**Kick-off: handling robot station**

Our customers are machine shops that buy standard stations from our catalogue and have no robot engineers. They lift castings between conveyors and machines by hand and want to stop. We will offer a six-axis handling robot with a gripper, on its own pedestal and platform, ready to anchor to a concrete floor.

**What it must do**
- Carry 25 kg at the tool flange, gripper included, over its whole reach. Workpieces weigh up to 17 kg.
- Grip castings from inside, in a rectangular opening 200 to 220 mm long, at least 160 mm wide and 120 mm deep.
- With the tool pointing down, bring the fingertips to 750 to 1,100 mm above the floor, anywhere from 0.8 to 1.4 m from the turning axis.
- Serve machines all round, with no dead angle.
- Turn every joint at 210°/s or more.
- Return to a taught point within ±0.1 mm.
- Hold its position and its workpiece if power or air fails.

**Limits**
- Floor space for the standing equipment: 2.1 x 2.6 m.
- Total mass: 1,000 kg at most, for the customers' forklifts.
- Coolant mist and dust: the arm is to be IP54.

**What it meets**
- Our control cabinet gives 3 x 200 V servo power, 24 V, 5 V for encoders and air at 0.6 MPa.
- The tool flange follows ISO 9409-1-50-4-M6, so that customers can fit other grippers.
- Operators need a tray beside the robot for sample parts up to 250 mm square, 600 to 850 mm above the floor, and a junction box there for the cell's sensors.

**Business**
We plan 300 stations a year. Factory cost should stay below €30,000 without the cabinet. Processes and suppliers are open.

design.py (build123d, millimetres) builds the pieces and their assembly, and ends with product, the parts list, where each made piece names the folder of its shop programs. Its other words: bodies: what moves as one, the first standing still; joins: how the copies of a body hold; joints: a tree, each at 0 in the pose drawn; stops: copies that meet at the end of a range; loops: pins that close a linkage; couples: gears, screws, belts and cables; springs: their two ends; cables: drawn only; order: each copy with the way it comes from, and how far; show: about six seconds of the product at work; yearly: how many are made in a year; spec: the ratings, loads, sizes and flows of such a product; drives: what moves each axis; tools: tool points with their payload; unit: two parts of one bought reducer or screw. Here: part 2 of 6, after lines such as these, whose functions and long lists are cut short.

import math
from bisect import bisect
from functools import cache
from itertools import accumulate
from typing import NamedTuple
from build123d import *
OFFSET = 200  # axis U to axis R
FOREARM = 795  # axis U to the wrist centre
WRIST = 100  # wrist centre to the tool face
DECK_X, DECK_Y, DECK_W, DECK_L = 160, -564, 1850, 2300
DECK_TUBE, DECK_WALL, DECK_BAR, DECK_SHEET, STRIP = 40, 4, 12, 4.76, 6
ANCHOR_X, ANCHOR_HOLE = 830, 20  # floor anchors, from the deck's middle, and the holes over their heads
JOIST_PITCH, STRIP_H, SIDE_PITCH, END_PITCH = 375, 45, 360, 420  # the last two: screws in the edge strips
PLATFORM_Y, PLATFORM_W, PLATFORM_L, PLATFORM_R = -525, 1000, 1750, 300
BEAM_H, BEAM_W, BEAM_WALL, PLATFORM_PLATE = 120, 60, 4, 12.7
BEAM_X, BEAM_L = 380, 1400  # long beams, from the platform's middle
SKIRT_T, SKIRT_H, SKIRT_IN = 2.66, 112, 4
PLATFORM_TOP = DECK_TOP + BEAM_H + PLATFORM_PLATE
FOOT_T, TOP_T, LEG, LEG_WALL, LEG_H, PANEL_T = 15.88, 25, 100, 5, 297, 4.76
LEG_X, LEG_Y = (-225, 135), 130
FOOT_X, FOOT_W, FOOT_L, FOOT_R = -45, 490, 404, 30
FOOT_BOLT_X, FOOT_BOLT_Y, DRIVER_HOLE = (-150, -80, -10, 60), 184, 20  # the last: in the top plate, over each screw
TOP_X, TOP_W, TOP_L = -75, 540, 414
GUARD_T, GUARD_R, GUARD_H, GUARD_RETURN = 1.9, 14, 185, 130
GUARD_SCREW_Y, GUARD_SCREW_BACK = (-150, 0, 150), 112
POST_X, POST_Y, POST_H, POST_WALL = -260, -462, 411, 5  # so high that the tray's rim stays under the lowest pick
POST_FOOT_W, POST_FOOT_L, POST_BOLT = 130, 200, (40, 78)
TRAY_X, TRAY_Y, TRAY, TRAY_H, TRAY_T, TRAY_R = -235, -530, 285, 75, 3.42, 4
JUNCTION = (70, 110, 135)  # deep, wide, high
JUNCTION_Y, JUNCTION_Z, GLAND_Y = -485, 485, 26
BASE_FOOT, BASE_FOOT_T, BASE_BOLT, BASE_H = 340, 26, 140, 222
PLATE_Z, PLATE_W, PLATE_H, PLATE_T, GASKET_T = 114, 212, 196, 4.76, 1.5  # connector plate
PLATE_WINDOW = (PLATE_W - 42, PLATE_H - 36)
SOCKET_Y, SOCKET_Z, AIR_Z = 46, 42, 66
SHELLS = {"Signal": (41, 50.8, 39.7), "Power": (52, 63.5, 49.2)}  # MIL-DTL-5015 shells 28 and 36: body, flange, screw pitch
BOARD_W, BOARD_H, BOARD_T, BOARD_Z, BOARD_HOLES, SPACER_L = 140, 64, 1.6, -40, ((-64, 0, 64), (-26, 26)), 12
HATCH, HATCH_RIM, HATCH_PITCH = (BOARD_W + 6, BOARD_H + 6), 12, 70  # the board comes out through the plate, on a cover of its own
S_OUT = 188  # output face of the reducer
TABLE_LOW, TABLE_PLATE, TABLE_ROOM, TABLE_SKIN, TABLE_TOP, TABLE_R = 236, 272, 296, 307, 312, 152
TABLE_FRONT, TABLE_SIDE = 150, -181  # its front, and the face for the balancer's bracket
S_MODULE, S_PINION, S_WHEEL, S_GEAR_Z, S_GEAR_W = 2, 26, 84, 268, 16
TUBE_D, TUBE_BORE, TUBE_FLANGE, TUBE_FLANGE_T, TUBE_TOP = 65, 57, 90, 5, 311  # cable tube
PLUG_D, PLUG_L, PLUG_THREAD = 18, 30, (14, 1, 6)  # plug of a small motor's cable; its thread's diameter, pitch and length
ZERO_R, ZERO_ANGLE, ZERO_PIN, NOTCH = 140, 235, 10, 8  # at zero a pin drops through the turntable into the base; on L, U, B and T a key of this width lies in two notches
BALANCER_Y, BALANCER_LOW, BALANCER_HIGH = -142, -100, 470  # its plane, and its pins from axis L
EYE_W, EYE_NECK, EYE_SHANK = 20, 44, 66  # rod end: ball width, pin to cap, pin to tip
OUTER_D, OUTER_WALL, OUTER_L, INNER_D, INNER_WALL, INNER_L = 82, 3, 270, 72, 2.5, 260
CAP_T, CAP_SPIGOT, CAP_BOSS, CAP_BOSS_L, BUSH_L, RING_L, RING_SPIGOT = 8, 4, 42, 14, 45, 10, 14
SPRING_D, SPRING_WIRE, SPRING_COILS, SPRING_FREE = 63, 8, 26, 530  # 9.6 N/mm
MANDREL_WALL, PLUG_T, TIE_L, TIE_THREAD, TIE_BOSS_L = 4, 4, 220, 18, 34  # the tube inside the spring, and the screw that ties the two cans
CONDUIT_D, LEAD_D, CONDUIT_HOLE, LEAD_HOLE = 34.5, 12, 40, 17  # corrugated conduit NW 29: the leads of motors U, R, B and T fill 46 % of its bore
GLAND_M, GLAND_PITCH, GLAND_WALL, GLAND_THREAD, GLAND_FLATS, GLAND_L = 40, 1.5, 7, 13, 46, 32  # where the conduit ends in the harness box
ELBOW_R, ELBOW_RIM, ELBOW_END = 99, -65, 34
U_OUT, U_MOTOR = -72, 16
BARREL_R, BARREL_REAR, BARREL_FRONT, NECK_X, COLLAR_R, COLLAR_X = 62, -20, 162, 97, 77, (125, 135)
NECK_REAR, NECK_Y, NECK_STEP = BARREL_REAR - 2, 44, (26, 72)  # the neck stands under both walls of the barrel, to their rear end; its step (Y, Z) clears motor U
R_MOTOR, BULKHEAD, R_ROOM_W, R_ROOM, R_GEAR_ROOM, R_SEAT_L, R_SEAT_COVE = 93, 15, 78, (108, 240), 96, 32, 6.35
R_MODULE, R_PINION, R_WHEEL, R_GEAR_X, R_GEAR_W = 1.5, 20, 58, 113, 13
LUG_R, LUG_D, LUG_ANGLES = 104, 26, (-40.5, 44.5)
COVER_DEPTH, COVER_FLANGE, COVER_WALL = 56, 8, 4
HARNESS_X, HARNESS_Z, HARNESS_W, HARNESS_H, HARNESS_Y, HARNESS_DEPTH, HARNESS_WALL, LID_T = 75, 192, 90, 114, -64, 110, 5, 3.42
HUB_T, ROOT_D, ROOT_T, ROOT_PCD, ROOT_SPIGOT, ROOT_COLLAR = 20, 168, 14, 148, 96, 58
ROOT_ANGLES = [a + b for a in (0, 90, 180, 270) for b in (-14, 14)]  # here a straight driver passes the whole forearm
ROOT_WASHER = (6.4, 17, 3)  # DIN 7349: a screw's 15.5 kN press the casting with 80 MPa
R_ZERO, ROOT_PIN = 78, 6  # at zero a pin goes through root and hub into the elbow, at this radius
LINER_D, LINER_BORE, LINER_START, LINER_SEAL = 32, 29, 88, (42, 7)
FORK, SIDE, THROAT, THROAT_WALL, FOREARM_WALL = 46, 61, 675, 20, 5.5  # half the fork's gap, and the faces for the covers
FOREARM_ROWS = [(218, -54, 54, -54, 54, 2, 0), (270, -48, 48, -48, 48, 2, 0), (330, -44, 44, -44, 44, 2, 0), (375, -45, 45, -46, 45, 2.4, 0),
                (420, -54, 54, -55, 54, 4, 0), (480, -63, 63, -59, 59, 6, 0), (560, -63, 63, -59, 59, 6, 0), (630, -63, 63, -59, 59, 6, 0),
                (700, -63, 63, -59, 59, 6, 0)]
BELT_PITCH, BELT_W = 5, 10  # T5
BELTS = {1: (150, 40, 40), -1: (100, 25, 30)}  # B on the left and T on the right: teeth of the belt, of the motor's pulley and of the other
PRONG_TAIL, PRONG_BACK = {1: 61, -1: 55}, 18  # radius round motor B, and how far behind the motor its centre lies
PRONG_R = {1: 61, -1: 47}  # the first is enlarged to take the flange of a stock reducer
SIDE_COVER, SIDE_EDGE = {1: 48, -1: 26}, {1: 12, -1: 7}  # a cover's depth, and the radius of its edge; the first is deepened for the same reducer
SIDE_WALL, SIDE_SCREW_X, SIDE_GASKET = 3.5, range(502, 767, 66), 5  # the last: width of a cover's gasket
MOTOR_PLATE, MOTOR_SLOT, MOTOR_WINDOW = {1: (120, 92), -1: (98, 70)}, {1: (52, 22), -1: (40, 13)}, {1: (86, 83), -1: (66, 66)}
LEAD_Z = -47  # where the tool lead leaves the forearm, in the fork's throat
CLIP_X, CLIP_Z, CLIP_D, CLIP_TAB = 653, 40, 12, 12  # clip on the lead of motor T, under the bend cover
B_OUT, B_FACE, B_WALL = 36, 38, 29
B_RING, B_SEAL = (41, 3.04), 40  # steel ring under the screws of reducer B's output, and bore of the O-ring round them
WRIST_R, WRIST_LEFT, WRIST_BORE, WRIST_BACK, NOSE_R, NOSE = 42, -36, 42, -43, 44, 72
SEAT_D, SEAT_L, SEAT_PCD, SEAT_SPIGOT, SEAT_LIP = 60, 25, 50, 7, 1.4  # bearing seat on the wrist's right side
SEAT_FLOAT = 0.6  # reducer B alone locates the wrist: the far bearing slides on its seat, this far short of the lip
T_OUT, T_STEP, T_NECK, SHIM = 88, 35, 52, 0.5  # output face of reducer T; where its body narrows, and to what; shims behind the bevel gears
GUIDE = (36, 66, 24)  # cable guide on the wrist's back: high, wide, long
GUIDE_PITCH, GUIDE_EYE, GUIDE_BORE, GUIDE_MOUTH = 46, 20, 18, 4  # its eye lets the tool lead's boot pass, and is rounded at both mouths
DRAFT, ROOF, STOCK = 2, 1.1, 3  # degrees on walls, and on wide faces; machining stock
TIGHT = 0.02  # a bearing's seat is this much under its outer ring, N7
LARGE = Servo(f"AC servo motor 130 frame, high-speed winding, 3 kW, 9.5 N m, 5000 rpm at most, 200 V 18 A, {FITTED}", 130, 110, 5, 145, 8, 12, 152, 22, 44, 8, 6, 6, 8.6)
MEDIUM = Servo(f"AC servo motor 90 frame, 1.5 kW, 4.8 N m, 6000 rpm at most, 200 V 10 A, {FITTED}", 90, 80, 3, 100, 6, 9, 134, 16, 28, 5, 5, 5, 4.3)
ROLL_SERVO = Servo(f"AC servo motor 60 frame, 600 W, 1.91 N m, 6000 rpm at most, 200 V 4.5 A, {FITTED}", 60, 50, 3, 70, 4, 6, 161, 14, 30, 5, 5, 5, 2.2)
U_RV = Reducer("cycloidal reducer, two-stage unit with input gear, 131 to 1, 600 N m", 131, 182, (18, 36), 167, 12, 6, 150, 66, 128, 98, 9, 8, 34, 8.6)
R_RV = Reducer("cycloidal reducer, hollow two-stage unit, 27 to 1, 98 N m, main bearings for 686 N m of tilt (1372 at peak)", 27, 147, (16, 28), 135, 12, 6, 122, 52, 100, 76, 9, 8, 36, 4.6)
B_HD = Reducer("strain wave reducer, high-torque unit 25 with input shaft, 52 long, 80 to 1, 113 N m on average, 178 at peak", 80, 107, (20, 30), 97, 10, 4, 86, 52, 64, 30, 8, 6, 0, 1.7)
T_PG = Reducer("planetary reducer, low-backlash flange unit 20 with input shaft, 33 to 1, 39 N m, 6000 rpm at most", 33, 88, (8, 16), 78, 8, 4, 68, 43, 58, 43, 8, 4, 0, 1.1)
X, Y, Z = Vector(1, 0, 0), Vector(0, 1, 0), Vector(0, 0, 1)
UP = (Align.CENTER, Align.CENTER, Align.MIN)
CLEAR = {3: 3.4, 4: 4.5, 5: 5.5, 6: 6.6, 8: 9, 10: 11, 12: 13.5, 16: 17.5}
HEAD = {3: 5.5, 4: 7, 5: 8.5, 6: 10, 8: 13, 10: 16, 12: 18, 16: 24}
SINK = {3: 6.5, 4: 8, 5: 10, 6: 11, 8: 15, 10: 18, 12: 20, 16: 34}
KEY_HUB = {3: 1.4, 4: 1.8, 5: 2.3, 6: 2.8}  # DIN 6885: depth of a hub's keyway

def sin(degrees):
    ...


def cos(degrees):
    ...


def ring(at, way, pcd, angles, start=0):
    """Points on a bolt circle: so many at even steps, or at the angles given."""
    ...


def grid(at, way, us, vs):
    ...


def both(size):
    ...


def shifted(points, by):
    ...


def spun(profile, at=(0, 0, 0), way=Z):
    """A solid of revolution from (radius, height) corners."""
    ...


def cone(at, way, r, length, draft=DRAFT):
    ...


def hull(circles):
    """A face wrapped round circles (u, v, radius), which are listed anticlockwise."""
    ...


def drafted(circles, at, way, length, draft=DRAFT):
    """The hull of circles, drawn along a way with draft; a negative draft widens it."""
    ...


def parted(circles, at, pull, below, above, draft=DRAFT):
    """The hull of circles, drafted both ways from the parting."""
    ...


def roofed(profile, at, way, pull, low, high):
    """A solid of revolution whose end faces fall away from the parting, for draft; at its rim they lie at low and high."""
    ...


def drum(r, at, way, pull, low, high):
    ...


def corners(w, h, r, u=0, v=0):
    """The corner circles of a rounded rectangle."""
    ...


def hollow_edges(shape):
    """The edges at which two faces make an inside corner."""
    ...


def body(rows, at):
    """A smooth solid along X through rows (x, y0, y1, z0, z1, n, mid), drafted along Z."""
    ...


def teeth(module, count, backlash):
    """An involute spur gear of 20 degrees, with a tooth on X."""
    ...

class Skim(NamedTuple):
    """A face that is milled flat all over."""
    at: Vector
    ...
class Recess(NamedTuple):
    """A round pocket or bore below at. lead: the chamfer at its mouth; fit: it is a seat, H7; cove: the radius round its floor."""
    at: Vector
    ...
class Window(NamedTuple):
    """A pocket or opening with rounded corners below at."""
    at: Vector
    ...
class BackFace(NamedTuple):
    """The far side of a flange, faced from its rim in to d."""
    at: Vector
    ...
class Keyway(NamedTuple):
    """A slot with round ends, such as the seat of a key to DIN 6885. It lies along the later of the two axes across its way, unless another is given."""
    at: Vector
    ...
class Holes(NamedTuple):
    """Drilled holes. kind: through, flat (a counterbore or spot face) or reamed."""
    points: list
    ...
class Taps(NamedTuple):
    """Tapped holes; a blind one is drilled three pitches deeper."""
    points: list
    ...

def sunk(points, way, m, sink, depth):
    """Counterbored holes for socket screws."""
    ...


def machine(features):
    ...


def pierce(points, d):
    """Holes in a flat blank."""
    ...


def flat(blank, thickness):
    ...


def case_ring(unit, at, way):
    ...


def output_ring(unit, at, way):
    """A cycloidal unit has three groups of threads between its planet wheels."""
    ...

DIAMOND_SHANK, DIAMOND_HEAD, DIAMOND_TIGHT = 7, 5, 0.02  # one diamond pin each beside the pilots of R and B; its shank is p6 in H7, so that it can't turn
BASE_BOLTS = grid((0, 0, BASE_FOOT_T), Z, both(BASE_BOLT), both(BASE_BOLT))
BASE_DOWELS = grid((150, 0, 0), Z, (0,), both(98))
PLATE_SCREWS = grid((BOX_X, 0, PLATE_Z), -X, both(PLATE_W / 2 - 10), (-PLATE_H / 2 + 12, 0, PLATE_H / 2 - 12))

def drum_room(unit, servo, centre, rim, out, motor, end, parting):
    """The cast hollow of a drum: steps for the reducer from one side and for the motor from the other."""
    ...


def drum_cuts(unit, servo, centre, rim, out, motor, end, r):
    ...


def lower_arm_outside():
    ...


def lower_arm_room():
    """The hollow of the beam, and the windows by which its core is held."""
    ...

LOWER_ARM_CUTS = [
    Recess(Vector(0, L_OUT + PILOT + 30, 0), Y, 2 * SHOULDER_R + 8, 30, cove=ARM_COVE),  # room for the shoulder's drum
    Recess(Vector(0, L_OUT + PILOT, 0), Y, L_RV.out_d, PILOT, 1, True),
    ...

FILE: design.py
def make_lower_arm():
    with BuildPart() as arm:
        add(lower_arm_outside())
        add(lower_arm_room(), mode=Mode.SUBTRACT)
        machine(LOWER_ARM_CUTS)
    return arm.part


# ================================================================ elbow housing
R_CENTRES = R_MODULE * (R_PINION + R_WHEEL) / 2
R_OUT = BARREL_FRONT + R_RV.flange[1]
BARREL = [(0, OFFSET, BARREL_R), (-40, 117, 14), (0, 116, 14), (40, 117, 14)]  # its section, across X
ROOM_Z, ROOM_H = sum(R_ROOM) / 2, R_ROOM[1] - R_ROOM[0]
HARNESS_PAD = Vector(HARNESS_X, HARNESS_Y, HARNESS_Z)
HARNESS = HARNESS_PAD - Y * GASKET_T


def on_r(x, drop=0):
    return Vector(x, 0, OFFSET - drop)


def elbow_housing_outside():
    rear, front = BARREL_REAR - 2 * STOCK, BARREL_FRONT + 2 * STOCK - 0.5
    side = corners(front - rear, 2 * OFFSET, 8, (front + rear) / 2, OFFSET)
    with BuildPart() as neck:
        add(parted([(44, -12, 44), (NECK_X, 134, 20), (NECK_REAR + 20, 134, 20), (NECK_REAR + 20, 0, 20)], (0, 0, 0), Y, NECK_Y, NECK_Y))
        add(drafted(corners(4 * ELBOW_R, 2 * NECK_STEP[1], 10), Y * NECK_STEP[0], Y, NECK_Y, -DRAFT), mode=Mode.SUBTRACT)
    with BuildPart() as housing:
        add(drafted(BARREL, (rear - 1, 0, 0), X, front - rear + 2, 0))
        add(spun([(0, COLLAR_X[0]), (BARREL_R - 2, COLLAR_X[0]), (COLLAR_R, COLLAR_X[1]), (COLLAR_R, front + 1), (0, front + 1)], on_r(0), X))  # collar of reducer R
        add(parted(side, (0, 0, 0), Y, COLLAR_R + 2, COLLAR_R + 2), mode=Mode.INTERSECT)
        add(drafted(corners(HARNESS_W + 4, HARNESS_H - 6, 12, HARNESS_X, HARNESS_Z), (0, -20, 0), -Y, STOCK - HARNESS_Y - 20))  # pad of the harness box
        fillet(housing.edges(Select.NEW), 3)
        add(neck.part)
        fillet([e for e in housing.edges(Select.NEW) if e.center().X > 0], 3)
        add(cone((0, 0, 0), -Y, ELBOW_R, STOCK - ELBOW_RIM) + cone((0, 0, 0), Y, ELBOW_R, ELBOW_END))  # drum
        fillet(housing.edges(Select.NEW), 4)
        for angle in LUG_ANGLES:  # lugs that the stop sleeve meets
            add(cone((LUG_R * sin(angle), 0, LUG_R * cos(angle)), -Y, LUG_D / 2, 62))
    return housing.part


def elbow_housing_wells():
    return drum_room(U_RV, MEDIUM, (0, 0, 0), ELBOW_RIM, U_OUT, U_MOTOR, ELBOW_END, 0)


def elbow_housing_room(prints=0):
    """The rooms of motor R and of its gears, and the bore between them."""
    start = BARREL_REAR - 2 * STOCK - prints
    with BuildPart() as room:
        add(drafted(corners(R_ROOM_W, ROOM_H, 14, 0, ROOM_Z), (start, 0, 0), X, R_MOTOR - STOCK - start, 0))
        add(cone(on_r(R_MOTOR + BULKHEAD + STOCK), X, R_GEAR_ROOM / 2 - STOCK, R_SEAT_L, 0))
        add(cone(on_r(BARREL_FRONT - R_SEAT_L + STOCK), X, R_RV.body / 2 - STOCK, R_SEAT_L + STOCK + prints, 0))
        add(cone(on_r(R_MOTOR - 2 * STOCK), X, LINER_D / 2 - 1, BULKHEAD + 4 * STOCK, 0))
    return room.part


COVER_SCREWS = grid(on_r(BARREL_REAR), -X, both(52), (0,)) + grid((BARREL_REAR, 0, 135), -X, both(48), (0,)) + [on_r(BARREL_REAR, -52)]
R_MOTOR_SCREWS = ring(on_r(R_MOTOR, R_CENTRES), -X, ROLL_SERVO.pcd, 4, 45)
HARNESS_SCREWS = grid(HARNESS, -Y, both(13), both(40))
HARNESS_PORT, PORT_SIZE = HARNESS + Vector(-8, 0, 6), ((44, 42), 12)  # four motor leads pass it, with their plugs; its sides and corners
R_GREASE = grid(on_r(R_GEAR_X + 1) + Y * 53, Y, (0,), both(24))
ELBOW_HOUSING_CUTS = [
    *drum_cuts(U_RV, MEDIUM, (0, 0, 0), ELBOW_RIM, U_OUT, U_MOTOR, ELBOW_END, ELBOW_R),
    Window(HARNESS_PAD - Y * 5, -Y, (HARNESS_W + 14, HARNESS_H + 6), 10, 5),  # face of the harness box
    Taps(shifted(HARNESS_SCREWS, Y * GASKET_T), -Y, 5, 9),
    Window(HARNESS_PORT + Y * GASKET_T, -Y, *PORT_SIZE, 26),
    Keyway(Vector(0, ELBOW_RIM, ELBOW_R - 3), -Y, 20, NOTCH, 4),  # zero of U
    Holes(shifted(R_GREASE, Y * 10), Y, 14, 10, "flat"),
    Taps(R_GREASE, Y, 6, 16, True),
    Skim(on_r(BARREL_FRONT, 11), X, (2 * COLLAR_R + 4, 184)),  # face of reducer R
    Recess(on_r(BARREL_FRONT), X, R_RV.body, R_SEAT_L, 1, True, R_SEAT_COVE),  # seat of reducer R; its cove keeps the wall thick at the collar's foot
    Recess(on_r(BARREL_FRONT - R_SEAT_L), X, R_GEAR_ROOM, BARREL_FRONT - R_SEAT_L - R_MOTOR - BULKHEAD),
    Taps(case_ring(R_RV, on_r(BARREL_FRONT), X), X, R_RV.m, 15),
    Holes([on_r(BARREL_FRONT, R_ZERO)], X, ROOT_PIN, 10, "reamed"),  # zero of R
    Window(on_r(BARREL_REAR - 8, 13), -X, (2 * BARREL_R + 24, 174), 10, 8),  # face of the cover
    Window(Vector(R_MOTOR - STOCK, 0, R_ROOM[0] + 60), -X, (ROLL_SERVO.side + 8, 115), 10, STOCK),  # face of motor R
    Recess(on_r(R_MOTOR, R_CENTRES), -X, ROLL_SERVO.pilot, ROLL_SERVO.pilot_h + 1, 0, True),
    Holes([on_r(R_MOTOR + ROLL_SERVO.pilot_h + 1, R_CENTRES)], -X, 38, R_GEAR_X + R_GEAR_W + 2 - R_MOTOR, "flat"),  # room of the pinion
    Recess(on_r(R_MOTOR), -X, *LINER_SEAL, 0.5, True),  # seat of the shaft seal, DIN 3760 32 x 42 x 7
    Recess(on_r(R_MOTOR + LINER_SEAL[1]), -X, LINER_D + 3, BULKHEAD - LINER_SEAL[1]),
    Taps(COVER_SCREWS, -X, 4, 9),
]
R_MOTOR_TAPS = [Taps(R_MOTOR_SCREWS, -X, ROLL_SERVO.m, 8)]  # blind, as they lie outside the O-ring


def make_elbow_housing():
    with BuildPart() as housing:
        add(elbow_housing_outside())
        add(elbow_housing_wells(), mode=Mode.SUBTRACT)
        add(elbow_housing_room(), mode=Mode.SUBTRACT)
        machine(ELBOW_HOUSING_CUTS + R_MOTOR_TAPS)
    return housing.part


def elbow_cover_outside():
    face = (BARREL_REAR + STOCK, 0, 0)
    with BuildPart() as cover:
        add(drafted(corners(R_ROOM_W + 2 * COVER_WALL, ROOM_H + 2 * COVER_WALL, 20, 0, ROOM_Z), face, -X, COVER_DEPTH + STOCK, 4))
        fillet(cover.faces().sort_by(Axis.X)[0].edges(), 10)
        add(drafted(BARREL, face, -X, COVER_FLANGE + STOCK + 2))
        fillet(hollow_edges(cover.part), 2)
    return cover.part


def elbow_cover_room():
    with BuildPart() as room:
        add(drafted(corners(R_ROOM_W, ROOM_H, 16, 0, ROOM_Z), (BARREL_REAR + STOCK, 0, 0), -X, COVER_DEPTH + STOCK - COVER_WALL, 4))
        fillet(room.faces().sort_by(Axis.X)[0].edges(), 6)
    return room.part


COVER_GROMMETS = [Vector(BARREL_REAR - COVER_DEPTH, y, OFFSET - drop) for y, drop in ((10, -12), (-17, 8))]  # the lead of motor U, and the tool lead
COVER_HOLES = (30, 20)  # each lets its lead's plug pass
ELBOW_COVER_CUTS = [
    Skim(Vector(BARREL_REAR, 0, 182), X, (2 * BARREL_R + 4, 166)),
    Holes(COVER_SCREWS, X, CLEAR[4], COVER_FLANGE + 2),
    Holes(shifted(COVER_SCREWS, -X * (COVER_FLANGE + 5)), -X, SINK[4], 5, "flat"),
    *[Recess(at, -X, d, COVER_WALL + 0.5) for at, d in zip(COVER_GROMMETS, COVER_HOLES)],
]


def make_elbow_cover():
    with BuildPart() as cover:
        add(elbow_cover_outside())
        add(elbow_cover_room(), mode=Mode.SUBTRACT)
        machine(ELBOW_COVER_CUTS)
    return cover.part


def elbow_gasket_blank():
    with BuildSketch() as blank:
        add(hull(BARREL))
        add(hull(corners(R_ROOM_W, ROOM_H, 16, 0, ROOM_Z)), mode=Mode.SUBTRACT)
        pierce([(p.Y, p.Z) for p in COVER_SCREWS], CLEAR[4])
    return blank.sketch


def make_elbow_gasket():
    return flat(elbow_gasket_blank(), GASKET_T)


HARNESS_END = HARNESS - Y * HARNESS_DEPTH
LID_SCREWS = grid(HARNESS_END, -Y, both(HARNESS_W / 2 - 6.5), both(HARNESS_H / 2 - 6.5))
HARNESS_FLOOR, HARNESS_ROOM = 7, (HARNESS_W + 4 - 2 * HARNESS_WALL, HARNESS_H + 4 - 2 * HARNESS_WALL, 26)


def harness_box_outside():
    return drafted(corners(HARNESS_W + 4, HARNESS_H + 4, 12, HARNESS_X, HARNESS_Z), (0, HARNESS_END.Y - STOCK, 0), Y, HARNESS_DEPTH + 2 * STOCK, 1.2)


def harness_box_room():
    """Its corners are left full for the lid's screws."""
    with BuildPart() as room:
        add(drafted(corners(*HARNESS_ROOM, HARNESS_X, HARNESS_Z), (0, HARNESS_END.Y - STOCK, 0), Y, HARNESS_DEPTH + STOCK - HARNESS_FLOOR - 2, 1.6))
        fillet(room.faces().sort_by(Axis.Y)[-1].edges(), 3)
        with Locations(CONDUIT_PORT):  # seat of the gland's nut
            Box(HARNESS_W, GLAND_FLATS + 10, GLAND_WALL, align=UP, mode=Mode.SUBTRACT)
    return room.part


CONDUIT_PORT = HARNESS_END + Vector(0, 32, -HARNESS_H / 2)
CONNECTOR, CONNECTOR_AT = (62, 52, 6), HARNESS + Vector(-2, -HARNESS_FLOOR - 2, 6)  # its frame lies over the port
CONNECTOR_SCREWS = grid(CONNECTOR_AT, -Y, (25,), both(16))
CONNECTOR_PLUGS = {"U": (-17, 11, 27, 36), "R": (-17, -13, PLUG_D, PLUG_L), "B": (6, -11, PLUG_D, PLUG_L), "T": (7, 11, PLUG_D, PLUG_L)}  # place, diameter and length
HARNESS_BOX_CUTS = [
    Skim(HARNESS, Y, (HARNESS_W + 4, HARNESS_H + 4)),
    Holes(HARNESS_SCREWS, Y, CLEAR[5], HARNESS_FLOOR + 2),
    Window(HARNESS_PORT, Y, *PORT_SIZE, HARNESS_FLOOR + 3),
    Taps(shifted(CONNECTOR_SCREWS, Y * (HARNESS_FLOOR + 2)), Y, 4, HARNESS_FLOOR + 2, True),
    Skim(HARNESS_END, -Y, (HARNESS_W + 8, HARNESS_H + 8)),
    Holes(shifted(HARNESS_SCREWS, -Y * (HARNESS_FLOOR + 5)), -Y, SINK[5], 5, "flat"),
    Taps(LID_SCREWS, -Y, 4, 8),
    Recess(CONDUIT_PORT - Z * 3, -Z, GLAND_FLATS + 9, 3),
    Recess(CONDUIT_PORT, -Z, GLAND_M + 0.4, GLAND_WALL + 1),
]


def make_harness_box():
    with BuildPart() as box:
        add(harness_box_outside())
        add(harness_box_room(), mode=Mode.SUBTRACT)
        machine(HARNESS_BOX_CUTS)
    return box.part


def on_box(points):
    return [(p.X - HARNESS_X, p.Z - HARNESS_Z) for p in points]


def box_gasket_blank():
    with BuildSketch() as blank:
        RectangleRounded(HARNESS_W - 2, HARNESS_H - 10, 10)
        add(hull(corners(*PORT_SIZE[0], PORT_SIZE[1], *on_box([HARNESS_PORT])[0])), mode=Mode.SUBTRACT)
        pierce(on_box(HARNESS_SCREWS), CLEAR[5])
    return blank.sketch


def make_box_gasket():
    return flat(box_gasket_blank(), GASKET_T)


# ================================================================ forearm
def belt_centres(belt, first, second):
    r1, r2, centres = first * BELT_PITCH / math.tau, second * BELT_PITCH / math.tau, belt * BELT_PITCH / 2
    for _ in range(6):
        a = math.asin((r1 - r2) / centres)
        centres = (belt * BELT_PITCH - r1 * (math.pi + 2 * a) - r2 * (math.pi - 2 * a)) / 2 / math.cos(a)
    return centres


ROOT = R_OUT + HUB_T
MOTOR_X = {side: FOREARM - belt_centres(*BELTS[side]) for side in BELTS}  # motors B and T
FOREARM_PLANE = Plane(origin=(0, 0, 0), x_dir=X, z_dir=Y)


def prong(side, less=0):
    return [(MOTOR_X[1] - PRONG_BACK, 0, PRONG_TAIL[side] - less), (FOREARM, 0, PRONG_R[side] - less)]


def side_screws(side, y):
    """Along both edges of a side cover."""
    (x0, _, r0), (x1, _, r1) = prong(side, 7.5)
    return [Vector(x, side * y, up * round(r0 + (r1 - r0) * (x - x0) / (x1 - x0), 1)) for x in SIDE_SCREW_X for up in (-1, 1)]


def plate_screws(side, y):
    return grid((MOTOR_X[side], side * y, 0), Y, *map(both, MOTOR_SLOT[side]))


FAR_WINDOWS = {1: corners(106, 82, 30, MOTOR_X[1] - 11), -1: corners(62, 76, 20, MOTOR_X[-1], 8.5)}  # each motor's socket, and its lead, come out under the other cover


@cache
def forearm_outside():
    """With the fork's gap still full."""
    with BuildPart() as forearm:
        add(body(FOREARM_ROWS, FOREARM_PLANE))
        flats = parted(corners(100, ROOT_D - 1, 5, ROOT), (0, 0, 0), Y, ROOT_D, ROOT_D, ROOF)  # two narrow flats for the vice
        add(drum(ROOT_D / 2, (ROOT, 0, 0), X, Y, -STOCK, ROOT_T + 2) & flats)  # root flange
        add(spun([(0, 0), (ROOT_COLLAR, 0), (ROOT_COLLAR, ROOT_T + 4), (ROOT_COLLAR - 8, ROOT_T + 18), (0, ROOT_T + 18)], (ROOT, 0, 0), X))
        for side in (1, -1):
            add(drafted(prong(side, -0.5), (0, side * (FORK - 16), 0), Y * side, SIDE + STOCK - FORK + 16))
    return forearm.part


def fork_gap():
    with BuildPart() as gap:
        with BuildSketch(Plane.XY.offset(-90)) as plan:
            with Locations((THROAT, 0)):
                Rectangle(220, 2 * FORK, align=(Align.MIN, Align.CENTER))
            fillet(plan.vertices().group_by(Axis.X)[0], 14)
        extrude(amount=180)
        for side, d in ((1, B_HD.body), (-1, PRONG_BEARING[1] - 5)):  # cored bores
            add(cone((FOREARM, 0, 0), Y * side, d / 2 - STOCK, SIDE + 30, 0))
    return gap.part


@cache
def forearm_room():
    """The side walls are thick where the motor plates are screwed on."""
    rows = [(x, z0 + FOREARM_WALL, z1 - FOREARM_WALL, max(y0 + FOREARM_WALL, -FORK - 1), min(y1 - FOREARM_WALL, FORK + 1), n, mid) for x, z0, z1, y0, y1, n, mid in FOREARM_ROWS]
    mouth = both(ROOT_SPIGOT / 2 - STOCK)
    rows = [(ROOT + ROOT_T + 8, *mouth, *mouth, 2, 0), *rows[1:-1], (THROAT - THROAT_WALL, *rows[-2][1:])]
    with BuildPart() as room:
        add(body(rows, FOREARM_PLANE))
        add(cone((ROOT - 50, 0, 0), X, ROOT_SPIGOT / 2 - STOCK - 1, 84, 0))
        for side in (1, -1):
            add(drafted(corners(MOTOR_WINDOW[side][0] - 5, MOTOR_WINDOW[side][1] - 5, 10, MOTOR_X[side]), (0, side * 30, 0), Y * side, 58))
            add(drafted(FAR_WINDOWS[side], (0, -side * (SIDE + 27), 0), Y * side, 58, 0))
    return room.part


ROOT_SCREWS = ring((ROOT + ROOT_T, 0, 0), X, ROOT_PCD, ROOT_ANGLES)
CLIP_SCREW = Vector(CLIP_X, SIDE, CLIP_Z - CLIP_TAB)
ROOT_DOWEL = ring((ROOT, 0, 0), X, ROOT_PCD, 1, 45)
THROAT_HOLE = Holes([Vector(THROAT, 0, LEAD_Z)], X, LEAD_D + 6, THROAT_WALL + 2)
B_SEAT = B_OUT + B_HD.flange[0]
PRONG_BEARING = (SEAT_D, 78, 10)  # 6812
PRONG_SEAT = SIDE - SEAT_LIP - SEAT_FLOAT - PRONG_BEARING[2]
COVER_MIDDLE, COVER_SPAN = (MOTOR_X[1] - PRONG_BACK + FOREARM) / 2, (FOREARM - MOTOR_X[1] + PRONG_BACK + 130, 130)

FOREARM_CUTS = [
    *[cut for side in (1, -1) for cut in (
        Skim(Vector(COVER_MIDDLE, side * SIDE, 0), Y * side, COVER_SPAN),  # face of the cover
        Window(Vector(MOTOR_X[side], side * SIDE, 0), Y * side, MOTOR_WINDOW[side], 7, 22),
        Taps(side_screws(side, SIDE), Y * side, 4, 8.5),
        Taps(plate_screws(side, SIDE), Y * side, 4, 7.5))],
    Taps([CLIP_SCREW], Y, 4, 8.5),
    Keyway(Vector(FOREARM + PRONG_R[-1] + 5, -SIDE, 0), -Y, 14, NOTCH, SIDE - FORK, X),  # zero of B
    Recess(Vector(FOREARM, SIDE, 0), Y, B_HD.flange_d + 2, SIDE - B_SEAT),
    Recess(Vector(FOREARM, B_SEAT, 0), Y, B_HD.body, B_SEAT - FORK, 0.5, True),  # seat of reducer B
    Taps(case_ring(B_HD, (FOREARM, B_SEAT, 0), Y), Y, B_HD.m, B_SEAT - FORK, True),
    Recess(Vector(FOREARM, -SIDE, 0), -Y, PRONG_BEARING[1] - TIGHT, SIDE - PRONG_SEAT, 0.5, True),  # seat of the far bearing
    Recess(Vector(FOREARM, -PRONG_SEAT, 0), -Y, PRONG_BEARING[1] - 5, PRONG_SEAT - FORK),
    Skim(Vector(ROOT, 0, 0), -X, (ROOT_D + 4, ROOT_D + 4)),  # root flange
    Recess(Vector(ROOT, 0, 0), -X, ROOT_SPIGOT, 8, 1, True),
    BackFace(Vector(ROOT, 0, 0), -X, ROOT_D, ROOT_PCD - ROOT_WASHER[1] - 1, ROOT_T),
    Holes(shifted(ROOT_SCREWS, -X * ROOT_T), -X, CLEAR[6], ROOT_T),
    Holes([*ROOT_DOWEL, Vector(ROOT, 0, -R_ZERO)], -X, ROOT_PIN, ROOT_T, "reamed"),
]


def make_forearm():
    with BuildPart() as forearm:
        add(forearm_outside())
        add(fork_gap(), mode=Mode.SUBTRACT)
        add(forearm_room(), mode=Mode.SUBTRACT)
        machine([*FOREARM_CUTS, THROAT_HOLE])
    return forearm.part


COVER_Y = SIDE + GASKET_T  # the covers' joint faces


def side_cover_outside(side):
    with BuildPart() as cover:
        add(drafted(prong(side, 0.5), (0, side * (COVER_Y - STOCK), 0), Y * side, SIDE_COVER[side] + STOCK))
        fillet(cover.faces().sort_by(Axis((0, 0, 0), Y * side))[-1].edges(), SIDE_EDGE[side])
    return cover.part


def side_cover_room(side):
    with BuildPart() as room:
        add(drafted(prong(side, 0.5 + SIDE_WALL), (0, side * (COVER_Y - STOCK), 0), Y * side, SIDE_COVER[side] + STOCK - SIDE_WALL))
        fillet(room.faces().sort_by(Axis((0, 0, 0), Y * side))[-1].edges(), SIDE_EDGE[side] - SIDE_WALL)
        for at in side_screws(side, COVER_Y - STOCK):  # bosses
            add(cone(at, Y * side, 6, SIDE_COVER[side] + STOCK, -DRAFT), mode=Mode.SUBTRACT)
    return room.part


SIDE_GRIP = 11  # under a cover's screw heads


def side_cover_cuts(side):
    return [Skim(Vector(COVER_MIDDLE, side * COVER_Y, 0), -Y * side, COVER_SPAN),
            Holes(side_screws(side, COVER_Y), -Y * side, CLEAR[4], SIDE_GRIP + 2),
            Holes(side_screws(side, COVER_Y + SIDE_COVER[side]), Y * side, HEAD[4] + 0.4, SIDE_COVER[side] - SIDE_GRIP, "flat")]


def side_cover(side):
    with BuildPart() as cover:
        add(side_cover_outside(side))
        add(side_cover_room(side), mode=Mode.SUBTRACT)
        machine(side_cover_cuts(side))
    return cover.part


def make_bend_cover():
    return side_cover(1)


def make_twist_cover():
    return side_cover(-1)


def side_gasket_blank(side):
    holes = [(p.X, p.Z) for p in side_screws(side, SIDE)]
    with BuildSketch() as blank:
        add(hull(prong(side, 0.5)))
        add(hull(prong(side, 0.5 + SIDE_GASKET)), mode=Mode.SUBTRACT)
        with Locations(*holes):
            Circle(6)
        pierce(holes, CLEAR[4])
    return blank.sketch


def make_bend_gasket():
    return flat(side_gasket_blank(1), GASKET_T)


def make_twist_gasket():
    return flat(side_gasket_blank(-1), GASKET_T)


# ================================================================ wrist housing
T_SEAT, T_FLOOR = T_OUT - T_STEP - 1, T_OUT - T_PG.length - 1  # the seat of reducer T is stepped, and so leaves a wall of 7 toward the room of reducer B


def wrist_housing_outside():
    with BuildPart() as wrist:
        add(drum(WRIST_R, (0, 0, 0), Y, Z, WRIST_LEFT - STOCK, B_FACE + STOCK))  # barrel
        add(parted(corners(30, GUIDE[1] - 4, 5, WRIST_BACK - STOCK + 15, -1), (0, 0, 0), Z, GUIDE[2] / 2 + 2, GUIDE[2] / 2 + 2))  # pad of the cable guide
        fillet(wrist.edges(Select.NEW), 3)
        add(roofed([(0, 2), (WRIST_R - 8, 2), (NOSE_R, 36), (NOSE_R, WRIST), (0, WRIST)], (0, 0, 0), X, Z, 0, NOSE + STOCK))  # nose
    return wrist.part


def wrist_housing_room():
    with BuildPart() as room:
        add(cone((0, B_WALL - STOCK, 0), -Y, WRIST_BORE / 2 - STOCK, B_WALL - WRIST_LEFT + 30, 0))
        steps = [(WRIST_BORE / 2 - 5, 0), (WRIST_BORE / 2 - 5, T_FLOOR + STOCK), (T_NECK / 2 + 1 - STOCK, T_FLOOR + STOCK), (T_NECK / 2 + 1 - STOCK, T_SEAT + STOCK),
                 (T_PG.body / 2 - STOCK, T_SEAT + STOCK), (T_PG.body / 2 - STOCK, NOSE + 35)]
        add(spun([(0, 0), *steps, (0, NOSE + 35)], (0, 0, 0), X))
    return room.part


B_OUT_SCREWS = output_ring(B_HD, (0, B_WALL, 0), -Y)
B_DOWEL_PCD, B_DOWEL_D = 54, 5  # the screws hold 280 N m by friction; the pilot centres the wrist, and a diamond pin clocks it
B_DOWEL = ring((0, B_OUT, 0), Y, B_DOWEL_PCD, 1, 90)
SEAT_SCREWS = ring((0, WRIST_LEFT, 0), -Y, SEAT_PCD, 6)
GUIDE_SCREWS = grid((WRIST_BACK, 0, 0), -X, both(GUIDE_PITCH / 2), (0,))
WRIST_GREASE = grid((0, -6, WRIST_R - 7), Z, (0,), both(12))  # into the room of the bevel gears
WRIST_HOUSING_CUTS = [
    Recess(Vector(0, NOSE_R + 1, 0), Y, B_HD.body + 4, NOSE_R + 1 - B_FACE),  # room for reducer B
    Recess(Vector(0, B_FACE, 0), Y, B_HD.out_d, B_FACE - B_OUT, 0.5, True),
    Holes(output_ring(B_HD, (0, B_OUT, 0), Y), Y, CLEAR[B_HD.out_m], B_OUT - B_WALL + STOCK),
    Holes(B_DOWEL, Y, B_DOWEL_D, DIAMOND_SHANK, "reamed"),
    Recess(Vector(0, -NOSE_R - 1, 0), -Y, B_HD.body + 4, NOSE_R + 1 + WRIST_LEFT),
    Recess(Vector(0, WRIST_LEFT, 0), -Y, WRIST_BORE, B_WALL - WRIST_LEFT, 1, True),  # takes the bearing seat
    Taps(SEAT_SCREWS, -Y, 4, 8),
    Skim(Vector(NOSE, 0, 0), X, (2 * NOSE_R + 4, 2 * NOSE_R + 4)),
    Recess(Vector(NOSE, 0, 0), X, T_PG.body, NOSE - T_SEAT, 1, True),  # seat of reducer T
    Recess(Vector(T_SEAT, 0, 0), X, T_NECK + 2, T_SEAT - T_FLOOR),
    Recess(Vector(T_FLOOR, 0, 0), X, WRIST_BORE - 1, T_FLOOR - 10),
    Keyway(Vector(NOSE - 9, -NOSE_R - 1, 0), -Y, 30, NOTCH, 3, X),  # zeros of B and T
    Taps(case_ring(T_PG, (NOSE, 0, 0), X), X, T_PG.m, 10),
    Skim(Vector(WRIST_BACK, 0, 0), -X, (GUIDE[1] + 10, GUIDE[2] + 10)),
    Taps(GUIDE_SCREWS, -X, 4, 8),
    Holes(shifted(WRIST_GREASE, Z * 10), Z, 12, 10, "flat"),
    Taps(WRIST_GREASE, Z, 6, 20, True),
]


def make_wrist_housing():
    with BuildPart() as wrist:
        add(wrist_housing_outside())
        add(wrist_housing_room(), mode=Mode.SUBTRACT)
        machine(WRIST_HOUSING_CUTS)
    return wrist.part


CLAMP_RING_HOLES = Holes(output_ring(B_HD, (0, 0, B_RING[1]), Z), Z, CLEAR[B_HD.out_m], B_RING[1])


def clamp_ring_blank():
    with BuildSketch() as blank:
        Circle(B_RING[0] / 2)
    return blank.sketch


def make_clamp_ring():
    """It spreads the 124 kN of the eight screws over the wrist's web, at 120 MPa."""
    with BuildPart() as ring_:
        extrude(clamp_ring_blank(), B_RING[1])
        CLAMP_RING_HOLES.cut()
    return ring_.part


# ================================================================ floor deck and platform
def box_tube(w, h, wall, length):
    """Rectangular hollow section along X, about its middle."""
    with BuildPart() as tube:
        with BuildSketch(Plane.YZ):
            RectangleRounded(w, h, 2 * wall)
            RectangleRounded(w - 2 * wall, h - 2 * wall, wall, mode=Mode.SUBTRACT)
        extrude(amount=length / 2, both=True)
    return tube.part


FRAME_W, FRAME_L = DECK_W - 2 * STRIP, DECK_L - 2 * STRIP
JOIST_L, END_STRIP_L = FRAME_W - 2 * DECK_BAR, FRAME_W - 1
SIDE_SCREW_AT, END_SCREW_AT = [k * SIDE_PITCH for k in range(-3, 4)], [k * END_PITCH for k in range(-2, 3)]
STRIP_SCREW_Z = STRIP_H / 2


def strip_taps(places):
    return Taps(grid((0, -DECK_BAR / 2, STRIP_SCREW_Z - DECK_TUBE / 2), -Y, places, (0,)), -Y, 10, DECK_BAR, True)


def strip_holes(places):
    return Holes(grid((0, -STRIP / 2, 0), -Y, places, (0,)), -Y, CLEAR[10], STRIP)


def make_deck_rail():
    with BuildPart() as rail:
        Box(FRAME_L, DECK_BAR, DECK_TUBE)
        strip_taps(SIDE_SCREW_AT).cut()
    return rail.part


def make_deck_end():
    with BuildPart() as end:
        Box(JOIST_L, DECK_BAR, DECK_TUBE)
        strip_taps(END_SCREW_AT).cut()
    return end.part


ANCHOR_HOLES = [Holes(grid(way * (DECK_TUBE / 2), way, both(ANCHOR_X), (0,)), way, d, DECK_WALL) for way, d in ((Z, ANCHOR_HOLE), (-Z, CLEAR[10]))]


def make_deck_joist():
    with BuildPart() as joist:
        add(box_tube(DECK_TUBE, DECK_TUBE, DECK_WALL, JOIST_L))
        machine(ANCHOR_HOLES)
    return joist.part


def make_deck_sheet():
    with BuildPart() as sheet:
        with BuildSketch():
            RectangleRounded(FRAME_W / 2 - 1, FRAME_L - 1, 2)
            with Locations((ANCHOR_X - FRAME_W / 4, 0)), GridLocations(0, 2 * JOIST_PITCH, 1, 3):
                Circle(ANCHOR_HOLE / 2, mode=Mode.SUBTRACT)
        extrude(amount=DECK_SHEET)
    return sheet.part


def edge_strip(length, places):
    with BuildPart() as strip:
        Box(length, STRIP, STRIP_H)
        strip_holes(places).cut()
    return strip.part


def make_side_strip():
    return edge_strip(DECK_L, SIDE_SCREW_AT)


def make_end_strip():
    return edge_strip(END_STRIP_L, END_SCREW_AT)


def make_platform_beam():
    return box_tube(BEAM_W, BEAM_H, BEAM_WALL, BEAM_L)


def make_cross_beam():
    return box_tube(BEAM_W, BEAM_H, BEAM_WALL, 2 * BEAM_X - BEAM_W)


FOOT_BOLTS = grid((0, 0, 0), Z, FOOT_BOLT_X, both(FOOT_BOLT_Y))
POST_BOLTS = grid((0, 0, 0), Z, both(POST_BOLT[0]), both(POST_BOLT[1]))
PLATFORM_TAPS = [Taps(shifted(points, Vector(-DECK_X, -PLATFORM_Y, PLATFORM_PLATE)), Z, m, PLATFORM_PLATE, True)
                 for points, m in ((FOOT_BOLTS, 12), (shifted(POST_BOLTS, Vector(POST_X, POST_Y)), 8))]
CABLE_HOLE, CABLE_HOLE_D = Vector(-290, -290, 0), 50


def platform_top_blank():
    with BuildSketch() as blank:
        RectangleRounded(PLATFORM_W, PLATFORM_L, PLATFORM_R)
        with Locations(CABLE_HOLE - Vector(DECK_X, PLATFORM_Y)):
            Circle(CABLE_HOLE_D / 2, mode=Mode.SUBTRACT)
    return blank.sketch


def make_platform_top():
    with BuildPart() as top:
        extrude(platform_top_blank(), PLATFORM_PLATE)
        machine(PLATFORM_TAPS)
    return top.part


SKIRT_R = PLATFORM_R - SKIRT_IN
SKIRT_LEGS = (PLATFORM_W / 2 - PLATFORM_R - 0.5, PLATFORM_L / 2 - PLATFORM_R - 0.5)


def make_skirt():
    """A quarter of the platform's rim, about the centre of its corner."""
    with BuildPart() as skirt:
        with BuildSketch():
            Circle(SKIRT_R)
            Circle(SKIRT_R - SKIRT_T, mode=Mode.SUBTRACT)
            Rectangle(SKIRT_R, SKIRT_R, align=(Align.MIN, Align.MIN), mode=Mode.INTERSECT)
            with Locations((0, SKIRT_R)):
                Rectangle(SKIRT_LEGS[0], SKIRT_T, align=(Align.MAX, Align.MAX))
            with Locations((SKIRT_R, 0)):
                Rectangle(SKIRT_T, SKIRT_LEGS[1], align=(Align.MAX, Align.MAX))
        extrude(amount=SKIRT_H / 2, both=True)
    return skirt.part


# ================================================================ pedestal, guard, post and tray
def pedestal_foot_blank():
    with BuildSketch() as blank:
        with Locations((FOOT_X, 0)):
            RectangleRounded(FOOT_W, FOOT_L, FOOT_R)
            RectangleRounded(FOOT_W - 2 * LEG - 60, FOOT_L - 2 * LEG - 60, FOOT_R, mode=Mode.SUBTRACT)
    return blank.sketch


PEDESTAL_FOOT_HOLES = [Holes(shifted(FOOT_BOLTS, Z * FOOT_T), Z, CLEAR[12], FOOT_T)]


def make_pedestal_foot():
    with BuildPart() as foot:
        extrude(pedestal_foot_blank(), FOOT_T)
        machine(PEDESTAL_FOOT_HOLES)
    return foot.part


def make_pedestal_leg():
    return box_tube(LEG, LEG, LEG_WALL, LEG_H)


def make_pedestal_panel():
    with BuildPart() as panel:
        with BuildSketch():
            RectangleRounded(LEG_H, 2 * LEG_Y - LEG, 2)
        extrude(amount=PANEL_T)
    return panel.part


def pedestal_top_blank():
    """It is the floor of the base's wiring room."""
    with BuildSketch() as blank:
        with Locations((TOP_X, 0)):
            RectangleRounded(TOP_W, TOP_L, GUARD_R + 6)
    return blank.sketch


GUARD_X = TOP_X - TOP_W / 2
GUARD_SCREWS = grid((GUARD_X, 0, TOP_T / 2), -X, GUARD_SCREW_Y, (0,))
GUARD_SIDE_SCREWS = {side: [Vector(GUARD_X + GUARD_SCREW_BACK, side * TOP_L / 2, TOP_T / 2)] for side in (1, -1)}
PEDESTAL_TOP_HOLES = [Taps(shifted(BASE_BOLTS, Z * (TOP_T - BASE_FOOT_T)), Z, 16, TOP_T, True), Holes(shifted(BASE_DOWELS, Z * TOP_T), Z, 12, TOP_T, "reamed"),
                      Holes(shifted(FOOT_BOLTS, Z * TOP_T), Z, DRIVER_HOLE, TOP_T), Taps(GUARD_SCREWS, -X, 6, 12), *[Taps(points, Y * side, 6, 12) for side, points in GUARD_SIDE_SCREWS.items()]]


def make_pedestal_top():
    with BuildPart() as top:
        extrude(pedestal_top_blank(), TOP_T)
        machine(PEDESTAL_TOP_HOLES)
    return top.part


GUARD_W = TOP_L


def make_guard():
    """It shields the plugs at the base. Its front stands on x = 0."""
    with BuildPart() as guard:
        with BuildSketch():
            with Locations((GUARD_RETURN, 0)):
                RectangleRounded(2 * (GUARD_RETURN + GUARD_T), GUARD_W + 2 * GUARD_T, GUARD_R + GUARD_T)
                RectangleRounded(2 * GUARD_RETURN, GUARD_W, GUARD_R, mode=Mode.SUBTRACT)
                Rectangle(2 * GUARD_RETURN, 2 * GUARD_W, align=(Align.MIN, Align.CENTER), mode=Mode.SUBTRACT)
        extrude(amount=GUARD_H)
        Holes(shifted(GUARD_SCREWS, -X * GUARD_X), X, CLEAR[6], GUARD_T).cut()
        machine(Holes(shifted(points, -X * GUARD_X), -Y * side, CLEAR[6], GUARD_T) for side, points in GUARD_SIDE_SCREWS.items())
    return guard.part


POST_FOOT_HOLES = [Holes(shifted(POST_BOLTS, Z * FOOT_T), Z, CLEAR[8], FOOT_T)]


def post_foot_blank():
    with BuildSketch() as blank:
        RectangleRounded(POST_FOOT_W, POST_FOOT_L, 12)
        Circle(20, mode=Mode.SUBTRACT)  # vents the post
    return blank.sketch


def make_post_foot():
    with BuildPart() as foot:
        extrude(post_foot_blank(), FOOT_T)
        machine(POST_FOOT_HOLES)
    return foot.part


POST_Z = PLATFORM_TOP + FOOT_T + POST_H / 2
JUNCTION_LUG = JUNCTION[2] / 2 + 10
POST_TAPS = Taps(grid((JUNCTION_Z - round(POST_Z), JUNCTION_Y - POST_Y, LEG / 2), Z, both(JUNCTION_LUG), (0,)), Z, 5, POST_WALL, True)


def make_post():
    with BuildPart() as post:
        add(box_tube(LEG, LEG, POST_WALL, POST_H))
        POST_TAPS.cut()
    return post.part


TRAY_FLAT = TRAY - 2 * (TRAY_R + TRAY_T)  # the floor between its bends
TRAY_BEND_L, TRAY_EAR = TRAY_FLAT - 6, TRAY_R + TRAY_T + 4  # length of a bend, and height at which a wall widens
TRAY_WALLS = {0: TRAY, 90: TRAY - 2 * TRAY_T - 1}  # two walls lap the ends of the other two


def make_tray():
    with BuildPart() as tray:
        with BuildSketch():
            Rectangle(TRAY_FLAT, TRAY_BEND_L)
            Rectangle(TRAY_BEND_L, TRAY_FLAT)
        extrude(amount=TRAY_T)
        for turn in (0, 90, 180, 270):
            with BuildSketch(Plane(Rot(0, 0, turn) * Plane.XZ.location)):  # bend
                with Locations((TRAY_FLAT / 2, TRAY_R + TRAY_T)):
                    Circle(TRAY_R + TRAY_T)
                    Circle(TRAY_R, mode=Mode.SUBTRACT)
                    Rectangle(TRAY, TRAY, align=(Align.MIN, Align.MAX), mode=Mode.INTERSECT)
            extrude(amount=TRAY_BEND_L / 2, both=True)
            with BuildSketch(Plane(Rot(0, 0, turn) * Plane.YZ.offset(TRAY / 2).location)):  # wall
                with Locations((0, TRAY_H)):
                    Rectangle(TRAY_BEND_L, TRAY_H - TRAY_R - TRAY_T, align=(Align.CENTER, Align.MAX))
                    Rectangle(TRAY_WALLS[turn % 180], TRAY_H - TRAY_EAR, align=(Align.CENTER, Align.MAX))
            extrude(amount=-TRAY_T)
    return tray.part


# ================================================================ connector plate and battery board
SOCKETS = dict(zip(SHELLS, grid((0, SOCKET_Z, PLATE_T), Z, both(SOCKET_Y), (0,))))
SOCKET_SCREWS = [p for kind, at in SOCKETS.items() for p in grid(at, Z, both(SHELLS[kind][2] / 2), both(SHELLS[kind][2] / 2))]
PLATE_HOLES = [(p.Y, p.Z - PLATE_Z) for p in PLATE_SCREWS]
SPACERS = grid((0, 0, 0), Z, *BOARD_HOLES)
HATCH_SCREWS = grid((0, 0, 0), Z, (-HATCH_PITCH, 0, HATCH_PITCH), both((HATCH[1] + HATCH_RIM) / 2))
PLATE_EARTH, LUG_T = Vector(0, 22, 0), 1.3
SOCKET_TAPS = Taps([*SOCKET_SCREWS, PLATE_EARTH + Z * PLATE_T, *shifted(HATCH_SCREWS, Vector(0, BOARD_Z, PLATE_T))], Z, 4, PLATE_T, True)


def connector_plate_blank():
    with BuildSketch() as blank:
        RectangleRounded(PLATE_W, PLATE_H, 8)
        with Locations((0, BOARD_Z)):
            RectangleRounded(*HATCH, 3, mode=Mode.SUBTRACT)
        for points, d in ((PLATE_HOLES, CLEAR[5]), *[([(at.X, at.Y)], SHELLS[kind][0] + 1) for kind, at in SOCKETS.items()], ([(0, AIR_Z)], 16.4)):
            pierce(points, d)
    return blank.sketch


def make_connector_plate():
    with BuildPart() as plate:
        extrude(connector_plate_blank(), PLATE_T)
        SOCKET_TAPS.cut()
    return plate.part


def plate_gasket_blank():
    with BuildSketch() as blank:
        RectangleRounded(PLATE_W, PLATE_H, 8)
        RectangleRounded(*PLATE_WINDOW, 12, mode=Mode.SUBTRACT)
        with Locations(*PLATE_HOLES):
            Circle(CLEAR[5] / 2, mode=Mode.SUBTRACT)
    return blank.sketch


def make_plate_gasket():
    with BuildPart() as gasket:
        extrude(plate_gasket_blank(), GASKET_T)
    return gasket.part


def hatch_blank():
    with BuildSketch() as blank:
        RectangleRounded(HATCH[0] + 2 * HATCH_RIM, HATCH[1] + 2 * HATCH_RIM, 8)
        pierce(HATCH_SCREWS, CLEAR[4] + 0.3)
    return blank.sketch


BATTERY_COVER_HOLES = Holes(shifted(SPACERS, Z * PLATE_T), Z, CLEAR[3], PLATE_T)


def make_battery_cover():
    """It carries the board. With its six screws out it folds down between base and guard, cell and fuses upward."""
    with BuildPart() as cover:
        extrude(hatch_blank(), PLATE_T)
        BATTERY_COVER_HOLES.cut()
    return cover.part


def battery_gasket_blank():
    with BuildSketch() as blank:
        add(hatch_blank())
        RectangleRounded(*HATCH, 3, mode=Mode.SUBTRACT)
    return blank.sketch


def make_battery_gasket():
    return flat(battery_gasket_blank(), GASKET_T)


BRAKE_PLUGS = [Vector(x, 25) for x in (-50, -32, -14, 14, 32, 50)]
LINE_PLUG, SUPPLY_PLUG, BACKUP_PLUG = Vector(-SOCKET_Y, -12), Vector(-22, -12), Vector(55, 4)  # brake lines, 24 V, encoders' back-up
CELL = Vector(57, -12)  # plus pin of the cell's holder
CELL_PEGS = [CELL + Vector(-2.75, -5.995), CELL + Vector(-49.23, 5.995)]  # its pegs, to the maker's drawing


def make_battery_board():
    with BuildPart() as board:
        with BuildSketch():
            Rectangle(BOARD_W, BOARD_H)
            for points, d in ((grid((0, 0, 0), Z, *BOARD_HOLES), 3.2), (CELL_PEGS, 2.64)):
                with Locations(*points):
                    Circle(d / 2, mode=Mode.SUBTRACT)
        extrude(amount=BOARD_T)
    return board.part


# ================================================================ turned pieces; each has its (radius, height) corners, about Z
SLIP = 0.015  # off the radius of a spigot that slides into an H7 seat
CABLE_TUBE_L = TUBE_TOP - S_OUT + TUBE_FLANGE_T
CABLE_TUBE = [(TUBE_BORE / 2 + 1, 0), (TUBE_FLANGE / 2 - 0.5, 0), (TUBE_FLANGE / 2 - SLIP, 0.5), (TUBE_FLANGE / 2 - SLIP, TUBE_FLANGE_T), (TUBE_D / 2, TUBE_FLANGE_T),
              (TUBE_D / 2, CABLE_TUBE_L - 3), (TUBE_D / 2 - 1, CABLE_TUBE_L), (TUBE_BORE / 2 + 1, CABLE_TUBE_L), (TUBE_BORE / 2, CABLE_TUBE_L - 1), (TUBE_BORE / 2, 1)]


def make_cable_tube():
    return spun(CABLE_TUBE)


def sleeve(d, bore, length, edge=0.5):
    return [(bore / 2 + edge, 0), (d / 2 - edge, 0), (d / 2, edge), (d / 2, length - edge), (d / 2 - edge, length), (bore / 2 + edge, length),
            (bore / 2, length - edge), (bore / 2, edge)]


class Gear(NamedTuple):
    """A spur gear with its teeth from 0 to width, and a hub above them."""
    module: float
    count: int
    width: float
    bore: float
    hub: float = 0
    length: float = 0
    key: int = 0
    pcd: float = 0
    m: int = 0

    @property
    def backlash(self):
        return 0.04 * self.module

    @property
    def profile(self):
        tip, r, top = self.module * (self.count / 2 + 1), self.bore / 2, self.length or self.width
        hub = [(self.hub / 2, self.width), (self.hub / 2, top - 0.5), (self.hub / 2 - 0.5, top)] if self.hub else []
        return [(r + 0.5, 0), (tip, 0), (tip, self.width), *hub, (r + 0.5, top), (r, top - 0.5), (r, 0.5)]

    @property
    def holes(self):
        return sunk(ring((0, 0, self.width), Z, self.pcd, 6), Z, self.m, self.m + 0.5, self.width) if self.pcd else []


CENTRE_GEAR = Gear(S_MODULE, S_WHEEL, S_GEAR_W, 76, pcd=92, m=5)
SWING_PINION = Gear(S_MODULE, S_PINION, S_GEAR_W + 2, LARGE.shaft, 36, TABLE_TOP - LARGE.collar - S_GEAR_Z + 1, LARGE.key)
ROLL_WHEEL = Gear(R_MODULE, R_WHEEL, R_GEAR_W, 40, pcd=52, m=4)
ROLL_PINION = Gear(R_MODULE, R_PINION, R_GEAR_W, ROLL_SERVO.shaft, 24, R_GEAR_X + R_GEAR_W - R_MOTOR - ROLL_SERVO.collar, ROLL_SERVO.key)


def keyway(bore, key, length):
    """DIN 6885, on the side of X."""
    Box(bore / 2 + KEY_HUB[key], key, length, align=(Align.MIN, Align.CENTER, Align.MIN), mode=Mode.SUBTRACT)


def spur_gear(gear):
    with BuildPart() as wheel:
        extrude(teeth(gear.module, gear.count, gear.backlash), gear.width, dir=Z)
        if gear.hub:
            Cylinder(gear.hub / 2, gear.length, align=UP)
            chamfer(wheel.faces().sort_by(Axis.Z)[-1].edges(), 0.5)
        add(spun([(0, 0), gear.profile[0], *gear.profile[:-4:-1], (0, gear.profile[-3][1])]), mode=Mode.SUBTRACT)
        if gear.key:
            keyway(gear.bore, gear.key, gear.length)
        machine(gear.holes)
    return wheel.part


def make_centre_gear():
    return spur_gear(CENTRE_GEAR)


def make_swing_pinion():
    return spur_gear(SWING_PINION)


def make_roll_wheel():
    return spur_gear(ROLL_WHEEL)


def make_roll_pinion():
    return spur_gear(ROLL_PINION)


# ---------------------------------------------------------------- balancer
BALANCER_L = BALANCER_HIGH - BALANCER_LOW
SPRING_L = BALANCER_L - 2 * (EYE_NECK + CAP_T + CAP_SPIGOT)
CAP_STEP = CAP_T + CAP_SPIGOT
CAP_L, TIE_CAP_L = CAP_STEP + CAP_BOSS_L, CAP_STEP + TIE_BOSS_L
CAP_TAP = Taps([Vector(0, 0, 0)], -Z, 16, CAP_L, True)
LOWER_CAP_TAPS = [Taps([Vector(0, 0, 0)], -Z, 16, EYE_SHANK - EYE_NECK + 1), Taps([Z * TIE_CAP_L], Z, 12, TIE_THREAD + 2, True)]
MANDREL_BORE = CAP_BOSS - 2 * MANDREL_WALL
TIE_HEAD = EYE_NECK + TIE_CAP_L - TIE_THREAD + TIE_L  # from the lower pin; with the arm upright the plug rests under the screw's head
MANDREL_L = BALANCER_L - EYE_NECK - CAP_STEP - TIE_HEAD + PLUG_T


def cap(d, wall, boss, length):
    """Welded into a tube's end; its boss centres the spring, or the tube inside it."""
    spigot = d / 2 - wall - 0.15
    return [(0, 0), (d / 2 - 3, 0), (d / 2, 3), (d / 2, CAP_T), (spigot, CAP_T), (spigot, CAP_STEP - 0.5), (spigot - 0.5, CAP_STEP), (boss / 2, CAP_STEP),
            (boss / 2, length - 2), (boss / 2 - 2, length), (0, length)]


UPPER_CAP, LOWER_CAP = cap(OUTER_D, OUTER_WALL, MANDREL_BORE - 0.3, CAP_L), cap(INNER_D, INNER_WALL, CAP_BOSS, TIE_CAP_L)


def make_upper_cap():
    with BuildPart() as end:
        add(spun(UPPER_CAP))
        CAP_TAP.cut()
    return end.part


def make_lower_cap():
    with BuildPart() as end:
        add(spun(LOWER_CAP))
        machine(LOWER_CAP_TAPS)
    return end.part


MANDREL_PLUG = [(CLEAR[12] / 2 + 1, 0), (CAP_BOSS / 2 - 2, 0), (CAP_BOSS / 2, 2), (CAP_BOSS / 2, PLUG_T), (MANDREL_BORE / 2 - 0.15, PLUG_T), (MANDREL_BORE / 2 - 0.15, 2 * PLUG_T - 0.5),
                (MANDREL_BORE / 2 - 0.65, 2 * PLUG_T), (CLEAR[12] / 2, 2 * PLUG_T), (CLEAR[12] / 2, 1)]


def make_mandrel_plug():
    return spun(MANDREL_PLUG)


def round_tube(d, wall, length):
    with BuildPart() as tube:
        with BuildSketch():
            Circle(d / 2)
            Circle(d / 2 - wall, mode=Mode.SUBTRACT)
        extrude(amount=length)
    return tube.part


BUSH_SEAT = Recess(Vector(0, 0, OUTER_L), Z, OUTER_D - 2 * OUTER_WALL + 1, BUSH_L, 0.5, True)
BUSH_BARB, BUSH_GROOVE = 0.5, (6, 10)  # the barb's height over the seat, and its groove from the tube's mouth


RING_SEAT = Recess(Vector(0, 0, INNER_L), Z, INNER_D - 2 * INNER_WALL + 0.6, RING_SPIGOT + 1, 0.5, True)


def snap_tube(d, wall, seat):
    """A tube with a seat in its mouth, and a groove for the barb of an acetal bush."""
    with BuildPart() as tube:
        add(round_tube(d, wall, seat.at.Z))
        seat.cut()
        with Locations(seat.at - Z * BUSH_GROOVE[1]):
            Cylinder(seat.d / 2 + BUSH_BARB + 0.1, BUSH_GROOVE[1] - BUSH_GROOVE[0], align=UP, mode=Mode.SUBTRACT)
    return tube.part


def make_outer_tube():
    return snap_tube(OUTER_D, OUTER_WALL, BUSH_SEAT)


def make_inner_tube():
    return snap_tube(INNER_D, INNER_WALL, RING_SEAT)


def make_spring_mandrel():  # it keeps the spring straight inside the outer tube
    return round_tube(CAP_BOSS, MANDREL_WALL, MANDREL_L)


def make_balancer_spring():
    return round_tube(SPRING_D, SPRING_WIRE, SPRING_L)


BUSH_R, BARB_R, BARB_END = BUSH_SEAT.d / 2 - 0.05, BUSH_SEAT.d / 2 + BUSH_BARB, BUSH_L - BUSH_GROOVE[0] - 0.2
PLAIN_BUSH = sleeve(2 * BUSH_R, INNER_D + 0.9, BUSH_L)
GUIDE_BUSH = [*PLAIN_BUSH[:3], (BUSH_R, BARB_END - 2.6), (BARB_R, BARB_END - 1), (BARB_R, BARB_END), (BUSH_R, BARB_END), *PLAIN_BUSH[3:]]
PIN_SPACER_L = BALANCER_Y - EYE_W / 2 - TABLE_SIDE
PIN_SPACER = sleeve(24, 16.5, PIN_SPACER_L)
